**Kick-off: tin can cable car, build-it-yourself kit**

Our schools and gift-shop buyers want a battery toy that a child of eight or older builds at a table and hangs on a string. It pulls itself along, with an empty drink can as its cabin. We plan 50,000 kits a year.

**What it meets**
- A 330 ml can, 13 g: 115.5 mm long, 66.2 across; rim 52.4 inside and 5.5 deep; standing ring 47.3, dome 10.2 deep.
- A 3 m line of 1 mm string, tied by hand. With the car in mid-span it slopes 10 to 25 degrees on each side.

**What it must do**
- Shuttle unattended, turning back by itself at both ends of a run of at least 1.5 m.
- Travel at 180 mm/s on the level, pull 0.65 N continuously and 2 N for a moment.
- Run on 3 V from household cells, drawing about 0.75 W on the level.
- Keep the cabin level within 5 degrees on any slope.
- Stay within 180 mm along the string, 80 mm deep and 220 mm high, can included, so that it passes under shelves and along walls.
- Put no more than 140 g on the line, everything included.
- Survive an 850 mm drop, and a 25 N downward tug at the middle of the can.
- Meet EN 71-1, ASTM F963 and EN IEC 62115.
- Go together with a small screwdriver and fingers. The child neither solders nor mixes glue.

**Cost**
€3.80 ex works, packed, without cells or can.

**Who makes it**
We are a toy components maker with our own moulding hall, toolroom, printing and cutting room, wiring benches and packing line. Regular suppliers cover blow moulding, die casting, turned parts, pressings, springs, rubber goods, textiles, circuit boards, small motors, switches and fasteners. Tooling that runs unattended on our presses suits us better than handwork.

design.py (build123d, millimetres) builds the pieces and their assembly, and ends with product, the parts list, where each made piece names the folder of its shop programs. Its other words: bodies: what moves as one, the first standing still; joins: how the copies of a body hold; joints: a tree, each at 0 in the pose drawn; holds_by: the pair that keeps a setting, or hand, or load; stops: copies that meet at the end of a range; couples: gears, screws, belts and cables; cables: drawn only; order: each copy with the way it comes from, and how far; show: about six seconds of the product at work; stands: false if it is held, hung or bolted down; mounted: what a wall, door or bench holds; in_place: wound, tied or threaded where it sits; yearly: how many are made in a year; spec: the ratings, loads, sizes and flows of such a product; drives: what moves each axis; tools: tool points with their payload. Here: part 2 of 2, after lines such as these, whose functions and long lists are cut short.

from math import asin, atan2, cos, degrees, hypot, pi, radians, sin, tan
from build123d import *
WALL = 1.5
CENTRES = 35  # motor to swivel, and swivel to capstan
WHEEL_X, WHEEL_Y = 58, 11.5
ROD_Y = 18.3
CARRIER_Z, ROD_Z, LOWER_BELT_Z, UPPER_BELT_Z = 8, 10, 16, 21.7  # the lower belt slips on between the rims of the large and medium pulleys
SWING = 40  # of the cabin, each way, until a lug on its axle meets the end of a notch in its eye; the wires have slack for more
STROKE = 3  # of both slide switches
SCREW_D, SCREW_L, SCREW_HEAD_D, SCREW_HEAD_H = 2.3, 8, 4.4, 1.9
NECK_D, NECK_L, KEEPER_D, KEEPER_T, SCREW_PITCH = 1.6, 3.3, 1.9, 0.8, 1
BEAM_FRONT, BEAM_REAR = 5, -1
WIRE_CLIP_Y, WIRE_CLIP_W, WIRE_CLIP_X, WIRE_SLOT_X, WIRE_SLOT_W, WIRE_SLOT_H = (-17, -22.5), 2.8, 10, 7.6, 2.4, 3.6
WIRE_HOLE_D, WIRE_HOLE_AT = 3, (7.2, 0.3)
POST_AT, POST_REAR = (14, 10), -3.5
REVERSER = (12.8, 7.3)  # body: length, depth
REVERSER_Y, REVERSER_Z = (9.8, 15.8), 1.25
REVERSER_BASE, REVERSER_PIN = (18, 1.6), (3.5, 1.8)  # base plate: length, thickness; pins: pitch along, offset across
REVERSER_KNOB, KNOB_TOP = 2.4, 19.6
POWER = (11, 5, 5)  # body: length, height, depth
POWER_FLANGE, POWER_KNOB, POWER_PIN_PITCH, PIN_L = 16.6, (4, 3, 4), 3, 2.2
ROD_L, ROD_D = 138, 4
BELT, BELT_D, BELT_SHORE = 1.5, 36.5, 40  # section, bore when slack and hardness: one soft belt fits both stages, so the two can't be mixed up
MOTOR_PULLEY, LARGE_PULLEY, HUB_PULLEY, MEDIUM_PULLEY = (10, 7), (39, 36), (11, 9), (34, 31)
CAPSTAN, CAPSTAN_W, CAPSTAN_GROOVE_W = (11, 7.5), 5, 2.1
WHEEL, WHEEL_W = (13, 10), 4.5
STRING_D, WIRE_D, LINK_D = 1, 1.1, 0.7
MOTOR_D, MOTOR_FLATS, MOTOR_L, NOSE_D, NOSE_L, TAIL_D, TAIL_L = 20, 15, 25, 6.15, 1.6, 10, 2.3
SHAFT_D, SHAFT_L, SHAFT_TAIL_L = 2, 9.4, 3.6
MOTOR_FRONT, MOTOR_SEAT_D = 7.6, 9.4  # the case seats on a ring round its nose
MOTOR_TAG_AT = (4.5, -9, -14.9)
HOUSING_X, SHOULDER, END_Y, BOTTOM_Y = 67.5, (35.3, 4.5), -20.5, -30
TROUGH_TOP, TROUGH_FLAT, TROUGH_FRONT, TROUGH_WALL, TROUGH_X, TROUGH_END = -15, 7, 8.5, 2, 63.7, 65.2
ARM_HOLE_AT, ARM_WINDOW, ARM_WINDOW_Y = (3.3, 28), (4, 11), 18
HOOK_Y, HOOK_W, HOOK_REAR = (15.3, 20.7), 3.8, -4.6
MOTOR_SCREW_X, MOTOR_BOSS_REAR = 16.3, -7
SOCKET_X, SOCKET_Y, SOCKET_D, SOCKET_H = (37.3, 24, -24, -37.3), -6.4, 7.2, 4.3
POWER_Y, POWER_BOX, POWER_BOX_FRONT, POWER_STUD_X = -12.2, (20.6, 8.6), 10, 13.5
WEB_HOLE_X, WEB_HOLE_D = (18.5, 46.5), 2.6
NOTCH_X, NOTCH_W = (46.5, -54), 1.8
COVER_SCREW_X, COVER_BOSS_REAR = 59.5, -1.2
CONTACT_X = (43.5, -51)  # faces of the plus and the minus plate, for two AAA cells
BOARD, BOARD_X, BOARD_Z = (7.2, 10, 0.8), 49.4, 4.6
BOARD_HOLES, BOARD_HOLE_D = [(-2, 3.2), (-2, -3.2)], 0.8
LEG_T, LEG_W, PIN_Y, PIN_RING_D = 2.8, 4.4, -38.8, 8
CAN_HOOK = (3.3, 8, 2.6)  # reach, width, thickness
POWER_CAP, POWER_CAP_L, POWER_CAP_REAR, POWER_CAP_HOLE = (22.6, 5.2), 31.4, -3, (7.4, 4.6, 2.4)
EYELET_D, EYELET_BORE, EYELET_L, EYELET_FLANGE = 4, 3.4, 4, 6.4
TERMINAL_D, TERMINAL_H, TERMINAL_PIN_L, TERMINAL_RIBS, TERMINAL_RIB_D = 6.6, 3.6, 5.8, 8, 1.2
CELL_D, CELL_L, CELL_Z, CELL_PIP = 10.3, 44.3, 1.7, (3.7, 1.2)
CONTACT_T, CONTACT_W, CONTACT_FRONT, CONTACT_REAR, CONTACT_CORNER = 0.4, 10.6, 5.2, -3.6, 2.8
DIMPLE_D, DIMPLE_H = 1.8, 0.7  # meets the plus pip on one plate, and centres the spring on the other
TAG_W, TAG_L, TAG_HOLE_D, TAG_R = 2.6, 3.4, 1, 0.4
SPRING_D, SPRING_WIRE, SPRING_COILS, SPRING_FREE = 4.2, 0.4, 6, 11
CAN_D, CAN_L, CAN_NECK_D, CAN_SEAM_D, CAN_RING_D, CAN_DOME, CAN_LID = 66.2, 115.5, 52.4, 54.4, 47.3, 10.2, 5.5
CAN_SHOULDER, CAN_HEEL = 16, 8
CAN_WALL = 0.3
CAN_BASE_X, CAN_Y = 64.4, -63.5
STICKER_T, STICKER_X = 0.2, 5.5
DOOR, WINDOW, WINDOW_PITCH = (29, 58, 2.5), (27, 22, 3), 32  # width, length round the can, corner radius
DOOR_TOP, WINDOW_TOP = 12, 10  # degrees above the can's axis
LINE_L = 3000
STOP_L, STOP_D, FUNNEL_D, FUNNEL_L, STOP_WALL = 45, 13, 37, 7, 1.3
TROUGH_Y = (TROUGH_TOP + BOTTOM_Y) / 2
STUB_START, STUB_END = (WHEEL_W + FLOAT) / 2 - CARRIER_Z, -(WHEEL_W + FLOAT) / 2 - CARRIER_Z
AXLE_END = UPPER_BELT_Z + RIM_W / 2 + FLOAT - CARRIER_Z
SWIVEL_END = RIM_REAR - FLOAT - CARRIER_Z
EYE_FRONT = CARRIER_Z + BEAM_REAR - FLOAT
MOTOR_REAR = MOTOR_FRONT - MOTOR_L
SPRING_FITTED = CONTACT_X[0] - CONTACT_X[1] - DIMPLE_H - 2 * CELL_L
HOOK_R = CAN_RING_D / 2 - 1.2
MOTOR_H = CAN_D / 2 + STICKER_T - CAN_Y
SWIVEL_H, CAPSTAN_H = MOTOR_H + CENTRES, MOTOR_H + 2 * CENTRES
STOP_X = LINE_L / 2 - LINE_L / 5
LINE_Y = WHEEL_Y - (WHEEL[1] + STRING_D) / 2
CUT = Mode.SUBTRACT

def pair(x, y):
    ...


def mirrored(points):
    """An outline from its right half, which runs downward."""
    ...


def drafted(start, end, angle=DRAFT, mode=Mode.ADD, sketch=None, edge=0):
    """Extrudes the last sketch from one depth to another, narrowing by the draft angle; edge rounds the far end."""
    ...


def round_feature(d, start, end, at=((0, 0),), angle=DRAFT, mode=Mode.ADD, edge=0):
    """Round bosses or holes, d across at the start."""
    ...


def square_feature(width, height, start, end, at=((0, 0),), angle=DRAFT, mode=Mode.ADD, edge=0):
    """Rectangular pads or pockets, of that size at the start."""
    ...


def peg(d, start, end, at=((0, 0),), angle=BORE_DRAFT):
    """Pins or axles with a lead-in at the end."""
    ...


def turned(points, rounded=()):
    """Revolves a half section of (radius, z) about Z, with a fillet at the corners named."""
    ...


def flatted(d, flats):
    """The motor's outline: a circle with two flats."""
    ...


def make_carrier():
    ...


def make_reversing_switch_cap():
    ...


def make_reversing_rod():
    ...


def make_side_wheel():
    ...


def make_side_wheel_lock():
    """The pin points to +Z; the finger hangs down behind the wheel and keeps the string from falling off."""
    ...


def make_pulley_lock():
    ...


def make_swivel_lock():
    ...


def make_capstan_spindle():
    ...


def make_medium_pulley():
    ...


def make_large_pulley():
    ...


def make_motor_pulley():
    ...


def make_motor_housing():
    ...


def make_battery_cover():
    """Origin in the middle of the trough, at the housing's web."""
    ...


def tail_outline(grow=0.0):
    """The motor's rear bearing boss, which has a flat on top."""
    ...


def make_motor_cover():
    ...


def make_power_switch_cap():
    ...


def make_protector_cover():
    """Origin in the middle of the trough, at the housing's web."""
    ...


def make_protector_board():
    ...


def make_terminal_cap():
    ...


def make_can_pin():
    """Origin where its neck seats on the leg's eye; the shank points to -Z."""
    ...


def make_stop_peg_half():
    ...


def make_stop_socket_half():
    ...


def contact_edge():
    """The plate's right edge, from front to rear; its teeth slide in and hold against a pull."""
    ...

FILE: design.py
def make_contact_plate():
    """The dimple rises to +Z; +Y points into the trough, and the solder tag is bent away from the cells."""
    t = CONTACT_T
    with BuildPart() as plate:
        with BuildSketch():
            Polygon(*mirrored(contact_edge()), align=None)
        extrude(amount=t, dir=(0, 0, 1))
        round_feature(DIMPLE_D + 2 * DIMPLE_H, t, t + DIMPLE_H, angle=45)
        round_feature(DIMPLE_D + 2 * DIMPLE_H, 0, DIMPLE_H, angle=45, mode=CUT)
        with BuildSketch(Plane.YZ):
            with Locations((CONTACT_REAR, -TAG_R)):
                Circle(TAG_R + t)
                Circle(TAG_R, mode=CUT)
                Rectangle(1, 1, align=(Align.MAX, Align.MIN), mode=Mode.INTERSECT)
            with Locations((CONTACT_REAR - TAG_R, -TAG_R)):
                Rectangle(t, TAG_L, align=Align.MAX)
        extrude(amount=TAG_W / 2, both=True)
        with Locations((0, CONTACT_REAR - TAG_R, -TAG_R - TAG_L + TAG_W / 2)):
            Cylinder(TAG_HOLE_D / 2, 4 * t, rotation=(90, 0, 0), mode=CUT)
    return plate.part


def make_contact_spring():
    with BuildPart() as spring:
        with BuildSketch():
            Circle(SPRING_D / 2)
            Circle(SPRING_D / 2 - SPRING_WIRE, mode=CUT)
        extrude(amount=SPRING_FITTED)
    return spring.part


def sticker(width, length, corner):
    """A sticker as it lies on the can, whose axis is X; its middle is on +Z."""
    r = CAN_D / 2
    half = length / 2 / r
    with BuildPart() as label:
        with BuildSketch(Plane.YZ):
            Circle(r + STICKER_T)
            Circle(r, mode=CUT)
            Polygon((0, 0), (CAN_D * sin(half), CAN_D * cos(half)), (0, 2 * CAN_D), (-CAN_D * sin(half), CAN_D * cos(half)), align=None, mode=Mode.INTERSECT)
        extrude(amount=width / 2, both=True)
        fillet([e for e in label.edges() if abs(e.length - STICKER_T) < 0.01], corner)
    return label.part


def make_door_sticker():
    return sticker(*DOOR)


def make_window_sticker():
    return sticker(*WINDOW)


# Bought parts

def make_belt(lower, upper):
    """A square-section belt, stretched round two grooves of those diameters."""
    with BuildPart() as belt:
        with BuildSketch():
            for grow, mode in ((BELT, Mode.ADD), (0, CUT)):
                a, b = lower / 2 + grow, upper / 2 + grow
                s = (a - b) / CENTRES
                c = (1 - s * s) ** 0.5
                with BuildLine(mode=Mode.PRIVATE) as loop:
                    first = ThreePointArc((-a * c, a * s), (0, -a), (a * c, a * s))
                    second = ThreePointArc((b * c, CENTRES + b * s), (0, CENTRES + b), (-b * c, CENTRES + b * s))
                    Line(first @ 1, second @ 0)
                    Line(second @ 1, first @ 0)
                make_face(loop.edges(), mode=mode)
        extrude(amount=BELT / 2, both=True)
    return belt.part


def make_motor():
    with BuildPart() as motor:
        drafted(MOTOR_FRONT, MOTOR_REAR, 0, sketch=flatted(MOTOR_D, MOTOR_FLATS))
        fillet(motor.edges().group_by(Axis.Z)[-1], 1)
        round_feature(NOSE_D, MOTOR_FRONT, MOTOR_FRONT + NOSE_L, angle=0)
        drafted(MOTOR_REAR, MOTOR_REAR - TAIL_L, 0, sketch=tail_outline())
        x, y, z = MOTOR_TAG_AT
        square_feature(1.6, 3, z - 0.2, z + 0.2, pair(x, y + 0.2), 0)
        round_feature(SHAFT_D + 0.04, MOTOR_FRONT + NOSE_L, MOTOR_REAR - TAIL_L, angle=0, mode=CUT)
        round_feature(MOTOR_FLATS - 1.8, MOTOR_FRONT - 2, MOTOR_REAR + 6, angle=0, mode=CUT)
    return motor.part


def make_motor_rotor():
    with BuildPart() as rotor:
        peg(SHAFT_D, MOTOR_REAR - SHAFT_TAIL_L, MOTOR_FRONT + SHAFT_L, angle=0)
        round_feature(MOTOR_FLATS - 2.4, MOTOR_FRONT - 2.2, MOTOR_REAR + 6.2, angle=0)
    return rotor.part


def make_reversing_switch():
    (length, depth), (low, top), (pitch, row) = REVERSER, REVERSER_Y, REVERSER_PIN
    base = low - REVERSER_BASE[1]
    with BuildPart() as switch:
        square_feature(length, top - low, -depth / 2, depth / 2, [(0, (low + top) / 2)], 0)
        square_feature(*REVERSER_BASE, -depth / 2, depth / 2, [(0, (low + base) / 2)], 0)
        for z in (row, -row):
            square_feature(1, PIN_L, z - 0.2, z + 0.2, [(k * pitch, base - PIN_L / 2) for k in (-1, 0, 1)], 0)
        half = REVERSER_KNOB / 2 + 0.05
        square_feature(REVERSER_KNOB + STROKE, 6, -half, half, [(0, top)], 0, CUT)
    return switch.part


def make_reversing_switch_knob():
    low = REVERSER_Y[1] - 2.95
    with BuildPart() as knob:
        square_feature(REVERSER_KNOB, KNOB_TOP - low, -REVERSER_KNOB / 2, REVERSER_KNOB / 2, [(0, (KNOB_TOP + low) / 2)], 0)
    return knob.part


def make_power_switch():
    """Origin in the middle of its front face."""
    length, height, depth = POWER
    with BuildPart() as switch:
        square_feature(length, height, 0, -depth, angle=0)
        square_feature(POWER_FLANGE, height, 0, -0.5, angle=0)
        square_feature(0.5, 1, -depth, -depth - PIN_L, [(k * POWER_PIN_PITCH, 0) for k in (-1, 0, 1)], 0)
        square_feature(POWER_KNOB[0] + STROKE, POWER_KNOB[1] + 0.1, 0, -2.5, angle=0, mode=CUT)
    return switch.part


def make_power_switch_knob():
    width, height, rise = POWER_KNOB
    with BuildPart() as knob:
        square_feature(width, height, -2.45, rise, angle=0)
        square_feature(0.4, height, rise, rise - 0.3, [(x, 0) for x in (-1, 0, 1)], 0, CUT)
    return knob.part


def make_eyelet():
    r, inner = EYELET_D / 2, EYELET_BORE / 2
    t = r - inner
    with BuildPart() as eyelet:
        turned([(inner, -EYELET_L), (r, -EYELET_L), (r, 0), (EYELET_FLANGE / 2, 0), (EYELET_FLANGE / 2 - 0.2, t), (inner + t, t), (inner, 0)])
    return eyelet.part


def pan_screw(shank):
    """A pan head with a cross recess, on a shank given as (radius, z) from its tip up."""
    head = SCREW_HEAD_D / 2
    with BuildPart() as screw:
        turned([(0, -SCREW_L), *shank, (head, 0), (head, 1.1), (head - 0.3, 1.6), (head - 0.8, SCREW_HEAD_H), (0, SCREW_HEAD_H)])
        for size in ((2.4, 0.6), (0.6, 2.4)):
            square_feature(*size, SCREW_HEAD_H, 0.8, angle=8, mode=CUT)
    return screw.part


def make_screw():
    return pan_screw([(0.25, -SCREW_L), (SCREW_D / 2, 1.8 - SCREW_L), (SCREW_D / 2, 0)])


def make_captive_screw():
    r, neck = SCREW_D / 2, NECK_D / 2
    return pan_screw([(neck, -SCREW_L), (r, 0.8 - SCREW_L), (r, -NECK_L), (neck, -NECK_L), (neck, 0)])


def make_cell():
    r, (pip_d, pip_h) = CELL_D / 2, CELL_PIP
    with BuildPart() as cell:
        turned([(0, 0), (r - 0.4, 0), (r, 0.5), (r, CELL_L - pip_h - 0.5), (r - 0.4, CELL_L - pip_h), (pip_d / 2, CELL_L - pip_h), (pip_d / 2, CELL_L), (0, CELL_L)])
    return cell.part


def make_can():
    """Stands on z = 0; the drinking hole is toward +Y."""
    r, neck, seam, ring, t, top = CAN_D / 2, CAN_NECK_D / 2, CAN_SEAM_D / 2, CAN_RING_D / 2, CAN_WALL, CAN_L
    lid = top - CAN_LID
    with BuildPart() as can:
        with BuildSketch(Plane.XZ):
            for g, mode in ((0, Mode.ADD), (t, CUT)):
                with BuildLine(mode=Mode.PRIVATE) as wall:
                    ThreePointArc((0, CAN_DOME + g), (ring / 2, CAN_DOME - 1.6 + g), (HOOK_R + 0.05 + g, 4 + g))
                    Polyline((HOOK_R + 0.05 + g, 4 + g), (HOOK_R + 0.05 + g, 0.6 + g / 2), (ring - 0.5, g), (ring + 0.5, g), (ring + 1.8 - g, 2.2 + g))
                    ThreePointArc((ring + 1.8 - g, 2.2 + g), (r - 3.5 - g, 4.2 + g), (r - g, CAN_HEEL))
                    Line((r - g, CAN_HEEL), (r - g, top - CAN_SHOULDER))
                    ThreePointArc((r - g, top - CAN_SHOULDER), (r - 0.4 - g, top - CAN_SHOULDER + 1.7), (r - 1.2 - g, top - CAN_SHOULDER + 3.2))
                    rim = [(neck + t, top - 3), (seam, top - 2.6), (seam, top - 0.4), (seam - 0.4, top), (neck + 0.2, top), (neck, top - 0.4), (neck, lid)] if not g else []
                    Polyline((r - 1.2 - g, top - CAN_SHOULDER + 3.2), (neck + t - g, lid + 1 if not g else lid - t), *rim, (0, lid - g), (0, CAN_DOME + g))
                make_face(wall.edges(), mode=mode)
        revolve(axis=Axis.Z)
        with BuildSketch(Plane.XY.offset(lid)):
            with Locations((0, 14)):
                Ellipse(12, 8.5)
        extrude(amount=-2 * t, mode=CUT)
        with BuildSketch(Plane.XY.offset(lid)):
            with Locations((0, -7)):
                RectangleRounded(14, 23, 5)
            with Locations((0, -11.5)):
                RectangleRounded(9, 8, 3, mode=CUT)
        extrude(amount=0.8)
    return can.part


# Places
FRONT = Rot(X=90)
HOUSING_AT = Pos(Z=MOTOR_H) * FRONT
SWIVEL_AT = Pos(Z=SWIVEL_H) * FRONT
CAPSTAN_AT = Pos(Z=CAPSTAN_H) * FRONT
CARRIER_AT = CAPSTAN_AT * Pos(Z=CARRIER_Z)
TROUGH_AT = HOUSING_AT * Pos(Y=TROUGH_Y)
CAN_AT = HOUSING_AT * Pos(Y=CAN_Y)
POWER_AT = HOUSING_AT * Pos(0, POWER_Y, POWER_BOX_FRONT - WALL)
REARWARD = Rot(Y=180)
ALONG_X = Rot(Y=90)


def on_can(x, top, size):
    return CAN_AT * Pos(X=STICKER_X + x) * Rot(X=degrees(size[1] / CAN_D) - top)


def contact_at(x, way):
    """The plate's dimpled face lies at x and looks along way."""
    return TROUGH_AT * Location(Plane((x - way * CONTACT_T, 0, CELL_Z), x_dir=(0, way, 0), z_dir=(way, 0, 0)))


def stop_at(side):
    return CAPSTAN_AT * Pos(side * STOP_X, LINE_Y) * Rot(Z=90 - 90 * side)


# Points of the string and the wires, in the coordinates of the piece that carries them
def way_point(body, place, point, way=None):
    at = (place * Pos(point)).position
    heading = (place * Pos(point) * Pos(way)).position - at if way else None
    return body, at, heading


def on_carrier(x, y, z, way=None):
    return way_point("carrier", CARRIER_AT, (x, y, z), way)


def on_cabin(x, y, z, way=None):
    return way_point("cabin", HOUSING_AT, (x, y, z), way)


def cable(d, finish, points):
    """A point without a heading of its own heads from the point before it to the one after it."""
    through = []
    for k, (body, at, heading) in enumerate(points):
        before, after = points[max(k - 1, 0)][1], points[min(k + 1, len(points) - 1)][1]
        heading = heading or (at - before).normalized() + (after - at).normalized() if 0 < k < len(points) - 1 else heading or after - before
        through.append([body, [round(v, 2) for v in at], [round(v, 3) for v in heading.normalized()]])
    return {"d": d, "finish": finish, "through": through}


def string():
    """Through a stop, under a side wheel, once round the capstan, under the other wheel and through the other stop."""
    r, wheel, slope = (CAPSTAN[1] + STRING_D) / 2, (WHEEL[1] + STRING_D) / 2, atan2(LINE_Y + (CAPSTAN[1] + STRING_D) / 2, WHEEL_X)

    def leg(side):
        rising = (cos(slope), side * sin(slope), 0)
        return [way_point("carrier", CAPSTAN_AT, (side * r * sin(slope), -r * cos(slope), side * STRING_D / 2), rising),
                way_point("carrier", CAPSTAN_AT, (side * (WHEEL_X - wheel), LINE_Y - wheel * tan(slope), 0), rising),
                way_point("carrier", CAPSTAN_AT, (side * (WHEEL_X + 2), LINE_Y, 0), (1, 0, 0)),
                *[way_point("line", CAPSTAN_AT, (side * x, LINE_Y, 0), (1, 0, 0)) for x in (STOP_X + FUNNEL_L, STOP_X + STOP_L, LINE_L / 2)]]

    turn = [way_point("capstan", CAPSTAN_AT, (r * cos(a), r * sin(a), (a - pi / 2) * STRING_D / (2 * pi)), (-sin(a), cos(a), 0)) for a in (0, pi / 2, pi)]
    return cable(STRING_D, "white plastic", leg(-1)[::-1] + turn + leg(1))


YELLOW, GREEN, RED, BLACK = "#f0c020 plastic", "#20a058 plastic", "#d02820 plastic", "black plastic"
DOWN, TO_FRONT, TO_REAR = (0, -1, 0), (0, 0, 1), (0, 0, -1)


def switch_pin(column, row):
    return on_carrier(column * REVERSER_PIN[0], REVERSER_Y[0] - REVERSER_BASE[1] - PIN_L + 0.6, REVERSER_Z + row * REVERSER_PIN[1])


def socket_end(socket, angle):
    """A wire comes in under the cap from that angle, and its bare end is wedged in the eyelet."""
    c, s, z = cos(radians(angle)), sin(radians(angle)), -(SOCKET_H + 0.3 + TERMINAL_PIN_L) / 2
    return [on_cabin(SOCKET_X[socket] + r * c, SOCKET_Y + r * s, z, (-c, -s, 0)) for r in (4.4, EYELET_BORE / 2 + 0.4)]


def stem_wire(colour, side, row, pin, tail):
    """From the reversing switch down a side of the stem, past the swivel with slack, and through the arm."""
    (x, y), lane, (arm_x, arm_y) = WIRE_HOLE_AT, 0.6 * row, ARM_HOLE_AT
    return cable(WIRE_D, colour, [
        pin, on_carrier(side * 4.6, 4.6, 3.2 + lane), on_carrier(side * (x + lane), y, 0.7, TO_REAR), on_carrier(side * (x + 0.5 + lane), y - 4.6, -2.2, DOWN),
        on_carrier(side * WIRE_SLOT_X, WIRE_CLIP_Y[0] + 2, 1.8 + lane, DOWN), on_carrier(side * WIRE_SLOT_X, WIRE_CLIP_Y[1] - 2, 1.8 + lane, DOWN),
        on_carrier(side * (13 + lane), -CENTRES + 1, 2.6 + lane), on_carrier(side * (10 + lane), -CENTRES - 9, 2.6 + lane),
        on_cabin(side * arm_x, arm_y + lane, 5, TO_REAR), on_cabin(side * arm_x, arm_y + lane, 0.6, TO_REAR), *tail])


def under_hooks(x, z):
    return [on_cabin(x, HOOK_Y[1] + 2, z, DOWN), on_cabin(x, HOOK_Y[0] - 1, z, DOWN)]


def contact_tag(k):
    return on_cabin(CONTACT_X[k] + (1 - 2 * k) * (CONTACT_T + TAG_R + TAG_L - 0.4), TROUGH_Y, CELL_Z + CONTACT_REAR - TAG_R - CONTACT_T / 2)


def board_pad(side):
    x, y = BOARD_HOLES[0]
    return on_cabin(BOARD_X + x, TROUGH_Y + side * y, BOARD_Z - BOARD[2])


def power_pin(k):
    return on_cabin(k * POWER_PIN_PITCH, POWER_Y, POWER_BOX_FRONT - WALL - POWER[2] - PIN_L + 0.4)


def motor_lead(colour, side, socket):
    x, y, z = MOTOR_TAG_AT
    return cable(WIRE_D, colour, [on_cabin(side * x, y - 0.8, z), on_cabin(side * (x + 1), y - 3, z + 4.5), on_cabin(side * 9, -13.4, -6.6), on_cabin(side * 16, -13, -6), *socket_end(socket, -90 - side * 50)])


def wires():
    hole, (inner, outer) = POWER_CAP_HOLE[0], WEB_HOLE_X
    return [
        stem_wire(YELLOW, 1, 1, switch_pin(1, 1), [*under_hooks(0.6, -2.4), on_cabin(5.5, 11.4, -6), on_cabin(14, 8, -7), on_cabin(31, 7.5, -6.5), on_cabin(37.5, 3.4, -5.6), *socket_end(0, 80)]),
        stem_wire(GREEN, 1, -1, switch_pin(1, -1), [*under_hooks(0.6, -1.1), on_cabin(-4.5, 10.4, -5), on_cabin(-14, 7.6, -5.4), on_cabin(-35, 5.4, -5.4), on_cabin(-39.5, 1.6, -5.2), *socket_end(3, 100)]),
        stem_wire(RED, -1, 1, switch_pin(0, 1), [*under_hooks(-0.6, -2.4), on_cabin(3.5, 11, -7.4), on_cabin(11, 9.6, -8.6), on_cabin(21, 11.6, -8), on_cabin(29, 6, -8), *socket_end(1, 55)]),
        stem_wire(BLACK, -1, -1, switch_pin(0, -1), [*under_hooks(-0.6, -1.1), on_cabin(-5.5, 11.6, -4.2), on_cabin(-13, 10, -4.4), on_cabin(-24, 6.6, -4), on_cabin(-27, 1.6, -4.6), *socket_end(2, 110)]),
        # The crossed links of the reversing switch are insulated, and pass one above the other
        *[cable(LINK_D, colour, [switch_pin(1, row), on_carrier(0, 6.4 + LINK_D * row, REVERSER_Z), switch_pin(-1, -row)]) for colour, row in ((YELLOW, 1), (GREEN, -1))],
        motor_lead(RED, 1, 1), motor_lead(BLACK, -1, 2),
        # Minus: from the spring's plate to the fourth socket
        cable(WIRE_D, GREEN, [contact_tag(1), on_cabin(NOTCH_X[1], TROUGH_TOP - 2.6, -1.1, (0, 1, 0)), on_cabin(NOTCH_X[1], TROUGH_TOP + 0.6, -1.1, (0, 1, 0)), on_cabin(-51.5, -8.5, -4), on_cabin(-47.5, -1.4, -5), *socket_end(3, 160)]),
        # Plus: plate, protector, across the front to the power switch, and on to the first socket
        cable(WIRE_D, YELLOW, [contact_tag(0), on_cabin(BOARD_X + 2, TROUGH_Y - 0.6, -2.2, (1, 0, 0)), on_cabin(BOARD_X + 2.2, TROUGH_Y - 3.4, -0.8, (-1, 0, 0)), on_cabin(BOARD_X - 2, TROUGH_Y - BOARD_HOLES[0][1], 1.2), board_pad(-1)]),
        cable(WIRE_D, YELLOW, [
            board_pad(1), on_cabin(NOTCH_X[0] + 0.3, TROUGH_TOP - 3.4, 0.4), on_cabin(NOTCH_X[0], TROUGH_TOP - 1, -1.3, (0, 1, 0)), on_cabin(outer, POWER_Y, 0.6, TO_FRONT),
            on_cabin(outer - 3.5, -9.6, 4.2), on_cabin(35, -11.6, 4), on_cabin(25, -13.6, 4.2), on_cabin(inner, POWER_Y, 0.8, TO_REAR), on_cabin(inner - 5.5, POWER_Y + 0.6, -4.4, (-1, 0, 0)),
            on_cabin(hole + 0.8, POWER_Y + 0.4, -2.2), power_pin(1)]),
        cable(WIRE_D, YELLOW, [power_pin(0), on_cabin(hole - 3, POWER_Y - 0.5, -0.6), on_cabin(hole - 0.6, POWER_Y - 0.5, -2.6), on_cabin(13, POWER_Y - 1.6, -5), on_cabin(27, POWER_Y - 1, -4.2), *socket_end(0, -140)]),
    ]


if __name__ == "__main__":
    wheel, wheel_lock, screw, cell, plate = make_side_wheel(), make_side_wheel_lock(), make_screw(), make_cell(), make_contact_plate()
    eyelet, terminal_cap, window, captive_screw = make_eyelet(), make_terminal_cap(), make_window_sticker(), make_captive_screw()
    peg_half, socket_half = make_stop_peg_half(), make_stop_socket_half()
    assembly = Compound(children=[
        CARRIER_AT * make_carrier(),  # Carrier-1
        CARRIER_AT * Pos(Z=REVERSER_Z) * make_reversing_switch(),  # Reversing switch-1
        CARRIER_AT * Pos(-STROKE / 2, 0, REVERSER_Z) * make_reversing_switch_knob(),  # Reversing switch knob-1
        CARRIER_AT * Pos(Z=BEAM_FRONT) * make_reversing_switch_cap(),  # Reversing switch cap-1
        CAPSTAN_AT * Pos(-STROKE / 2, ROD_Y, ROD_Z) * make_reversing_rod(),  # Reversing rod-1
        *[CAPSTAN_AT * Pos(x, y) * wheel for x, y in pair(WHEEL_X, WHEEL_Y)],  # Side wheel
        *[CARRIER_AT * Pos(x, y, STUB_END) * wheel_lock for x, y in pair(WHEEL_X, WHEEL_Y)],  # Side wheel lock
        CAPSTAN_AT * make_capstan_spindle(),  # Capstan spindle-1
        CAPSTAN_AT * Pos(Z=UPPER_BELT_Z) * make_medium_pulley(),  # Medium pulley-1
        SWIVEL_AT * Pos(Z=LOWER_BELT_Z) * make_large_pulley(),  # Large pulley-1
        CARRIER_AT * Pos(0, -CENTRES, AXLE_END) * Rot(Z=80) * make_pulley_lock(),  # Pulley lock-1
        CARRIER_AT * Pos(0, -CENTRES, SWIVEL_END) * REARWARD * make_swivel_lock(),  # Swivel lock-1
        SWIVEL_AT * Pos(Z=UPPER_BELT_Z) * make_belt(HUB_PULLEY[1], MEDIUM_PULLEY[1]),  # Upper belt-1
        HOUSING_AT * Pos(Z=LOWER_BELT_Z) * make_belt(MOTOR_PULLEY[1], LARGE_PULLEY[1]),  # Lower belt-1
        HOUSING_AT * make_motor_housing(),  # Motor housing-1
        HOUSING_AT * make_motor(),  # Motor-1
        HOUSING_AT * make_motor_rotor(),  # Motor rotor-1
        HOUSING_AT * Pos(Z=LOWER_BELT_Z) * make_motor_pulley(),  # Motor pulley-1
        HOUSING_AT * make_motor_cover(),  # Motor cover-1
        POWER_AT * make_power_switch(),  # Power switch-1
        POWER_AT * Pos(X=STROKE / 2) * make_power_switch_knob(),  # Power switch knob-1
        HOUSING_AT * Pos(Y=POWER_Y) * make_power_switch_cap(),  # Power switch cap-1
        *[HOUSING_AT * Pos(x, SOCKET_Y, -SOCKET_H) * REARWARD * eyelet for x in SOCKET_X],  # Eyelet
        *[HOUSING_AT * Pos(x, SOCKET_Y, -TERMINAL_PIN_L) * REARWARD * terminal_cap for x in SOCKET_X],  # Terminal cap
        *[contact_at(x, way) * plate for x, way in zip(CONTACT_X, (-1, 1))],  # Contact plate
        TROUGH_AT * Pos(CONTACT_X[1], 0, CELL_Z) * ALONG_X * make_contact_spring(),  # Contact spring-1
        *[TROUGH_AT * Pos(CONTACT_X[1] + SPRING_FITTED + k * CELL_L, 0, CELL_Z) * ALONG_X * cell for k in (0, 1)],  # Cell
        TROUGH_AT * Pos(BOARD_X, 0, BOARD_Z) * Rot(X=180) * make_protector_board(),  # Protector board-1
        TROUGH_AT * make_protector_cover(),  # Protector cover-1
        TROUGH_AT * make_battery_cover(),  # Battery cover-1
        *[CARRIER_AT * Pos(x, y, BEAM_FRONT + WALL) * screw for x, y in pair(*POST_AT)],  # Screw
        *[HOUSING_AT * Pos(x, y, MOTOR_BOSS_REAR - WALL) * REARWARD * screw for x, y in pair(MOTOR_SCREW_X, 0)],  # Screw
        *[TROUGH_AT * Pos(x, y, COVER_BOSS_REAR - WALL) * REARWARD * captive_screw for x, y in pair(COVER_SCREW_X, 0)],  # Captive screw
        CAN_AT * Pos(X=CAN_BASE_X) * Rot(Y=-90) * make_can(),  # Can-1
        HOUSING_AT * Pos(-HOUSING_X - 0.2, PIN_Y) * Rot(Y=-90) * Rot(Z=90) * make_can_pin(),  # Can pin-1
        on_can(0, DOOR_TOP, DOOR) * make_door_sticker(),  # Door sticker-1
        *[on_can(side * WINDOW_PITCH, WINDOW_TOP, WINDOW) * window for side in (1, -1)],  # Window sticker
        *[stop_at(side) * peg_half for side in (1, -1)],  # Stop peg half
        *[stop_at(side) * Rot(X=180) * socket_half for side in (1, -1)],  # Stop socket half
    ])

BLUE, GREY = "#1450d8 plastic", "#808287 plastic"
ALONG = [1, 0, 0]
FROM_FRONT, FROM_REAR = [0, -1, 0], [0, 1, 0]
REACH = STOP_X - ROD_L / 2  # the car's run each way until its rod, in mid-stroke, meets a stop
CAPSTAN_TURN = degrees(2 / (CAPSTAN[1] + STRING_D))  # degrees for each mm of string
WHEEL_TURN = degrees(2 / (WHEEL[1] + STRING_D))


def made(name, material, finish, **words):
    return {name: {"folder": name.lower().replace(" ", "_"), "material": material, "finish": finish, **words}}


def copies(name, *numbers):
    return [f"{name}-{n}" for n in numbers]


def put(names, way, travel=40):
    return {"put": names, "from": way, "travel": travel}


def run(x, seconds, **others):
    """The car runs to x, and the side wheels roll on the string."""
    return {"move": {"travel": x, "right wheel": -x * WHEEL_TURN, "left wheel": -x * WHEEL_TURN, **others}, "seconds": seconds, "steady": True}


MOTOR_NAME = "DC motor size 130, 3 V, 8000 rpm, 0.7 A at stall"
BELT_NAME = f"square rubber belt {BELT} x {BELT_D}, {BELT_SHORE} Shore A"
REVERSER_NAME = "slide switch DPDT 1 A, non-shorting, with detent, light action"
product = {
    "name": "Toy",
    "yearly": 50000,
    "pieces": {
        **{k: v for name in ("Carrier", "Reversing switch cap", "Reversing rod", "Motor cover", "Battery cover", "Power switch cap", "Protector cover",
                             "Terminal cap", "Stop peg half", "Stop socket half") for k, v in made(name, "ABS", BLUE).items()},
        **{k: v for name in ("Side wheel lock", "Pulley lock", "Swivel lock", "Medium pulley") for k, v in made(name, "ABS", GREY).items()},
        **{k: v for name in ("Side wheel", "Capstan spindle", "Large pulley", "Motor pulley", "Can pin") for k, v in made(name, "acetal (POM)", GREY).items()},
        **made("Motor housing", "ABS", BLUE, set=True),
        **made("Contact plate", "steel DC01", "nickel"),
        **made("Contact spring", "spring steel", "nickel"),
        **made("Protector board", "FR4", "green plastic"),
        **made("Door sticker", "card", "#9a98a8 plastic"),
        **made("Window sticker", "card", "#c4e8e6 plastic"),
        "Motor": {"bought": MOTOR_NAME, "material": "steel", "finish": "zinc steel", "grams": 12},
        "Motor rotor": {"bought": MOTOR_NAME, "material": "steel", "finish": "steel", "grams": 5},
        "Reversing switch": {"bought": REVERSER_NAME, "finish": "nickel", "grams": 1.3},
        "Reversing switch knob": {"bought": REVERSER_NAME, "finish": "black plastic"},
        "Power switch": {"bought": "slide switch SPDT 1 A", "finish": "nickel", "grams": 0.6},
        "Power switch knob": {"bought": "slide switch SPDT 1 A", "finish": "black plastic"},
        "Cell": {"bought": "CELL AAA", "grams": 11.5},
        "Screw": {"bought": "TAPPING 2.3x8"},
        "Captive screw": {"bought": f"captive pan head tapping screw {SCREW_D} x {SCREW_L}, cross recess, neck {NECK_D} x {NECK_L}", "material": "steel", "finish": "zinc steel",
                          "threads": [{"male": True, "d": SCREW_D, "pitch": -SCREW_PITCH, "from": [0, 0, -NECK_L], "to": [0, 0, -SCREW_L]}]},
        "Eyelet": {"bought": "knurled eyelet 4 x 4, nickel-plated brass", "material": "brass", "finish": "nickel"},
        "Lower belt": {"bought": BELT_NAME, "material": "rubber", "finish": "white rubber"},
        "Upper belt": {"bought": BELT_NAME, "material": "rubber", "finish": "white rubber"},
        "Can": {"bought": "empty drink can 330 ml", "material": "aluminium", "finish": "aluminium", "grams": 13},
    },

    "bodies": {
        "line": copies("Stop peg half", 1, 2) + copies("Stop socket half", 1, 2),
        "carrier": ["Carrier-1", "Reversing switch-1", "Reversing switch cap-1", "Pulley lock-1", "Swivel lock-1", "Upper belt-1", *copies("Side wheel lock", 1, 2), *copies("Screw", 1, 2)],
        "rod": ["Reversing rod-1", "Reversing switch knob-1"],
        "right wheel": ["Side wheel-1"],
        "left wheel": ["Side wheel-2"],
        "capstan": ["Capstan spindle-1", "Medium pulley-1"],
        "large pulley": ["Large pulley-1"],
        "cabin": ["Motor housing-1", "Motor-1", "Motor cover-1", "Power switch-1", "Power switch cap-1", "Contact spring-1", "Protector board-1", "Protector cover-1", "Battery cover-1",
                  "Lower belt-1", "Can-1", "Can pin-1", "Door sticker-1", *copies("Window sticker", 1, 2), *copies("Eyelet", 1, 2, 3, 4), *copies("Terminal cap", 1, 2, 3, 4),
                  *copies("Contact plate", 1, 2), *copies("Cell", 1, 2), *copies("Screw", 3, 4), *copies("Captive screw", 1, 2)],
        "rotor": ["Motor rotor-1", "Motor pulley-1"],
        "power knob": ["Power switch knob-1"],
    },
    "joins": [
        *[[name, "Carrier-1", "press"] for name in ("Pulley lock-1", "Swivel lock-1", *copies("Side wheel lock", 1, 2))],
        ["Reversing rod-1", "Carrier-1", "snap"],
        ["Medium pulley-1", "Capstan spindle-1", "press"],
        ["Motor pulley-1", "Motor rotor-1", "press"],
        *[[name, "Motor housing-1", "press"] for name in copies("Eyelet", 1, 2, 3, 4)],
        *[["Motor housing-1", name, "stake"] for name in ("Power switch cap-1", "Protector cover-1")],
        *[[name, "Motor housing-1", "press"] for name in ("Can pin-1", *copies("Contact plate", 1, 2))],
        *[[f"Terminal cap-{n}", f"Eyelet-{n}", "press"] for n in (1, 2, 3, 4)],
        ["Contact spring-1", "Contact plate-2", "solder"],
        # The stickers are self-adhesive
        *[[name, "Can-1", "glue"] for name in ("Door sticker-1", *copies("Window sticker", 1, 2))],
        *[[f"Stop peg half-{n}", f"Stop socket half-{n}", "press"] for n in (1, 2)],
    ],
    "joints": [
        # The car hangs on the string and climbs its sag toward each stop
        {"name": "travel", "type": "slide", "on": "line", "moves": "carrier", "at": [0, 0, CAPSTAN_H + LINE_Y], "axis": ALONG, "range": [-REACH + STROKE / 2, REACH + STROKE / 2]},
        {"name": "rod", "type": "slide", "on": "carrier", "moves": "rod", "at": [0, -ROD_Z, CAPSTAN_H + ROD_Y], "axis": ALONG, "range": [0, STROKE], "holds_by": ["Reversing switch knob-1", "Reversing switch-1"]},
        {"name": "right wheel", "type": "hinge", "on": "carrier", "moves": "right wheel", "at": [WHEEL_X, 0, CAPSTAN_H + WHEEL_Y], "axis": FROM_FRONT},
        {"name": "left wheel", "type": "hinge", "on": "carrier", "moves": "left wheel", "at": [-WHEEL_X, 0, CAPSTAN_H + WHEEL_Y], "axis": FROM_FRONT},
        {"name": "capstan", "type": "hinge", "on": "carrier", "moves": "capstan", "at": [0, -CARRIER_Z, CAPSTAN_H], "axis": FROM_FRONT},
        {"name": "large pulley", "type": "hinge", "on": "carrier", "moves": "large pulley", "at": [0, -LOWER_BELT_Z, SWIVEL_H], "axis": FROM_FRONT},
        {"name": "swivel", "type": "hinge", "on": "carrier", "moves": "cabin", "at": [0, -EYE_FRONT / 2, SWIVEL_H], "axis": FROM_FRONT, "range": [-SWING, SWING], "holds_by": "load"},
        {"name": "motor", "type": "hinge", "on": "cabin", "moves": "rotor", "at": [0, 0, MOTOR_H], "axis": FROM_FRONT},
        {"name": "power", "type": "slide", "on": "cabin", "moves": "power knob", "at": [0, -POWER_BOX_FRONT + WALL, MOTOR_H + POWER_Y], "axis": ALONG, "range": [-STROKE, 0], "holds_by": ["Power switch knob-1", "Power switch-1"]},
    ],
    "stops": [
        {"joint": "travel", "at": REACH + STROKE / 2, "between": ["Reversing rod-1", "Stop peg half-1"]},
        {"joint": "travel", "at": -REACH + STROKE / 2, "between": ["Reversing rod-1", "Stop peg half-2"]},
        *[{"joint": "rod", "at": end, "between": ["Reversing rod-1", "Carrier-1"]} for end in (0, STROKE)],
        *[{"joint": "swivel", "at": end, "between": ["Motor housing-1", "Carrier-1"]} for end in (-SWING, SWING)],
    ],
    "couples": [
        {"follows": "capstan", "drive": "travel", "ratio": -CAPSTAN_TURN, "cable": True},
        {"follows": "large pulley", "drive": "capstan", "between": ["Large pulley-1", "Medium pulley-1"], "belt": "Upper belt-1"},
        {"follows": "motor", "drive": "large pulley", "between": ["Motor pulley-1", "Large pulley-1"], "belt": "Lower belt-1"},
    ],
    # The belts give 4.4 x 3.1 = 13.7 to 1 on a string radius of 4.25. A strand pulls 0.73 N below and 0.58 N above, and belts and greased bearings take 0.39 mN m
    # at the motor. The car makes 180 mm/s on the level at 0.23 A, and 135 mm/s against 0.65 N at 0.29 A. The upper belt slips at 2.6 N,
    # before the motor stalls at 3.5 N. The wrap of 380 degrees grips 2.8 times the tension of the string behind it (friction 0.2).
    # With its rod on a stop the capstan is 670 from the knot; the car weighs 1.03 N, and the reversing switch takes 1 N along the rod:
    #   sag in mid-span, degrees   10     20     25     28
    #   climb, N                   0.12   0.27   0.37   0.44
    #   climb and switch, N        1.15   1.37   1.53   1.65
    #   grip of the wrap, N        6.6    3.0    2.2    1.8
    #   carrier's tilt, degrees    7      14     18     21
    # The switch is open for 0.6 mm in mid-stroke. Coasting through that takes 1.7 mJ, and the rotor still holds 4 mJ.
    "drives": [{"joint": "travel", "by": ["Motor-1", "Motor rotor-1"], "rated": 0.65, "peak": 2, "speed": 180}],
    "tools": [{"on": "Motor housing-1", "at": [CAN_BASE_X - 1, 0, MOTOR_H + CAN_Y + HOOK_R], "payload_kg": 0.013}],
    # One rail: 3 V from two AAA cells, 0.23 to 0.29 A running and 0.63 A at stall on fresh cells, on wire of 0.08 mm2. There is no controller, brake or encoder.
    # Plus plate, yellow, PTC fuse on the protector board, yellow, power switch, yellow, socket 1, yellow, reversing switch.
    # Spring, green, socket 4, green, reversing switch. Its middle contacts, red and black, sockets 2 and 3, motor.
    # The car runs toward the side on which the rod stands out. The fuse holds 0.3 A and trips by 0.6 A: on a jammed motor, or a short at the sockets.
    "cables": [string(), *wires()],
    # The factory puts silicone grease in the capstan's bearing, the large pulley's bore and the swivel's eye; the grooves stay dry.
    "order": [
        put(["Carrier-1"], FROM_FRONT),
        put(["Reversing switch-1", "Reversing switch knob-1"], FROM_FRONT),
        put(["Reversing switch cap-1"], FROM_FRONT),
        put(copies("Screw", 1, 2), FROM_FRONT),
        put(["Reversing rod-1"], FROM_FRONT),
        put(copies("Side wheel", 1, 2), FROM_REAR),
        put(copies("Side wheel lock", 1, 2), FROM_REAR),
        put(["Capstan spindle-1"], FROM_REAR),
        put(["Large pulley-1"], FROM_FRONT),
        put(["Pulley lock-1"], FROM_FRONT),
        put(["Medium pulley-1"], FROM_FRONT),
        {"group": "housing", "steps": [
            put(["Motor housing-1"], FROM_REAR),
            put(copies("Eyelet", 1, 2, 3, 4), FROM_REAR),
            put(["Power switch-1", "Power switch knob-1"], FROM_REAR),
            put(["Power switch cap-1"], FROM_REAR),
            put(["Protector board-1"], FROM_REAR),
            put(["Protector cover-1"], FROM_REAR),
            put(["Contact plate-1"], FROM_REAR),
            {"group": "minus contact", "steps": [put(["Contact plate-2"], ALONG), put(["Contact spring-1"], ALONG, 15)]},
            put(["@minus contact"], FROM_REAR),
            put(["Motor-1", "Motor rotor-1"], FROM_REAR),
            put(["Motor cover-1"], FROM_REAR),
            put(copies("Screw", 3, 4), FROM_REAR),
            put(["Motor pulley-1"], FROM_FRONT),
        ]},
        put(["@housing"], FROM_REAR, 60),
        put(["Swivel lock-1"], FROM_REAR),
        put(copies("Terminal cap", 1, 2, 3, 4), FROM_REAR),
        put(["Cell-1"], FROM_REAR),
        put(["Cell-2"], FROM_REAR),
        put(["Battery cover-1"], FROM_REAR),
        put(copies("Captive screw", 1, 2), FROM_REAR),
        {"group": "can", "steps": [put(["Can-1"], FROM_FRONT), put(["Door sticker-1", *copies("Window sticker", 1, 2)], [0, -1, -0.6])]},
        {"put": ["@can"], "path": [[-CAN_HOOK[0] - 1, 0, 0], [0, 0, -CAN_D]]},
        put(["Can pin-1"], [-1, 0, 0]),
        {"put": ["Lower belt-1"], "in_place": "wound"},
        {"put": ["Upper belt-1"], "in_place": "wound"},
        put(copies("Stop peg half", 1, 2), FROM_FRONT),
        put(copies("Stop socket half", 1, 2), FROM_REAR),
    ],
    "show": [
        run(-REACH + STROKE / 2, 4.4),
        {"move": {"rod": STROKE, "swivel": -12}, "seconds": 0.3},
        run(100 - REACH, 0.6, swivel=8),
        run(300 - REACH, 1.1, swivel=-3),
        {"move": {"power": -STROKE, "swivel": 6}, "seconds": 0.4},
        {"move": {"swivel": 0}, "seconds": 0.4},
    ],
    "stands": False,
    "mounted": copies("Stop peg half", 1, 2) + copies("Stop socket half", 1, 2),
    "spec": {"grams": 120, "volts": 3, "watts": 0.75, "drop_mm": 850},
}
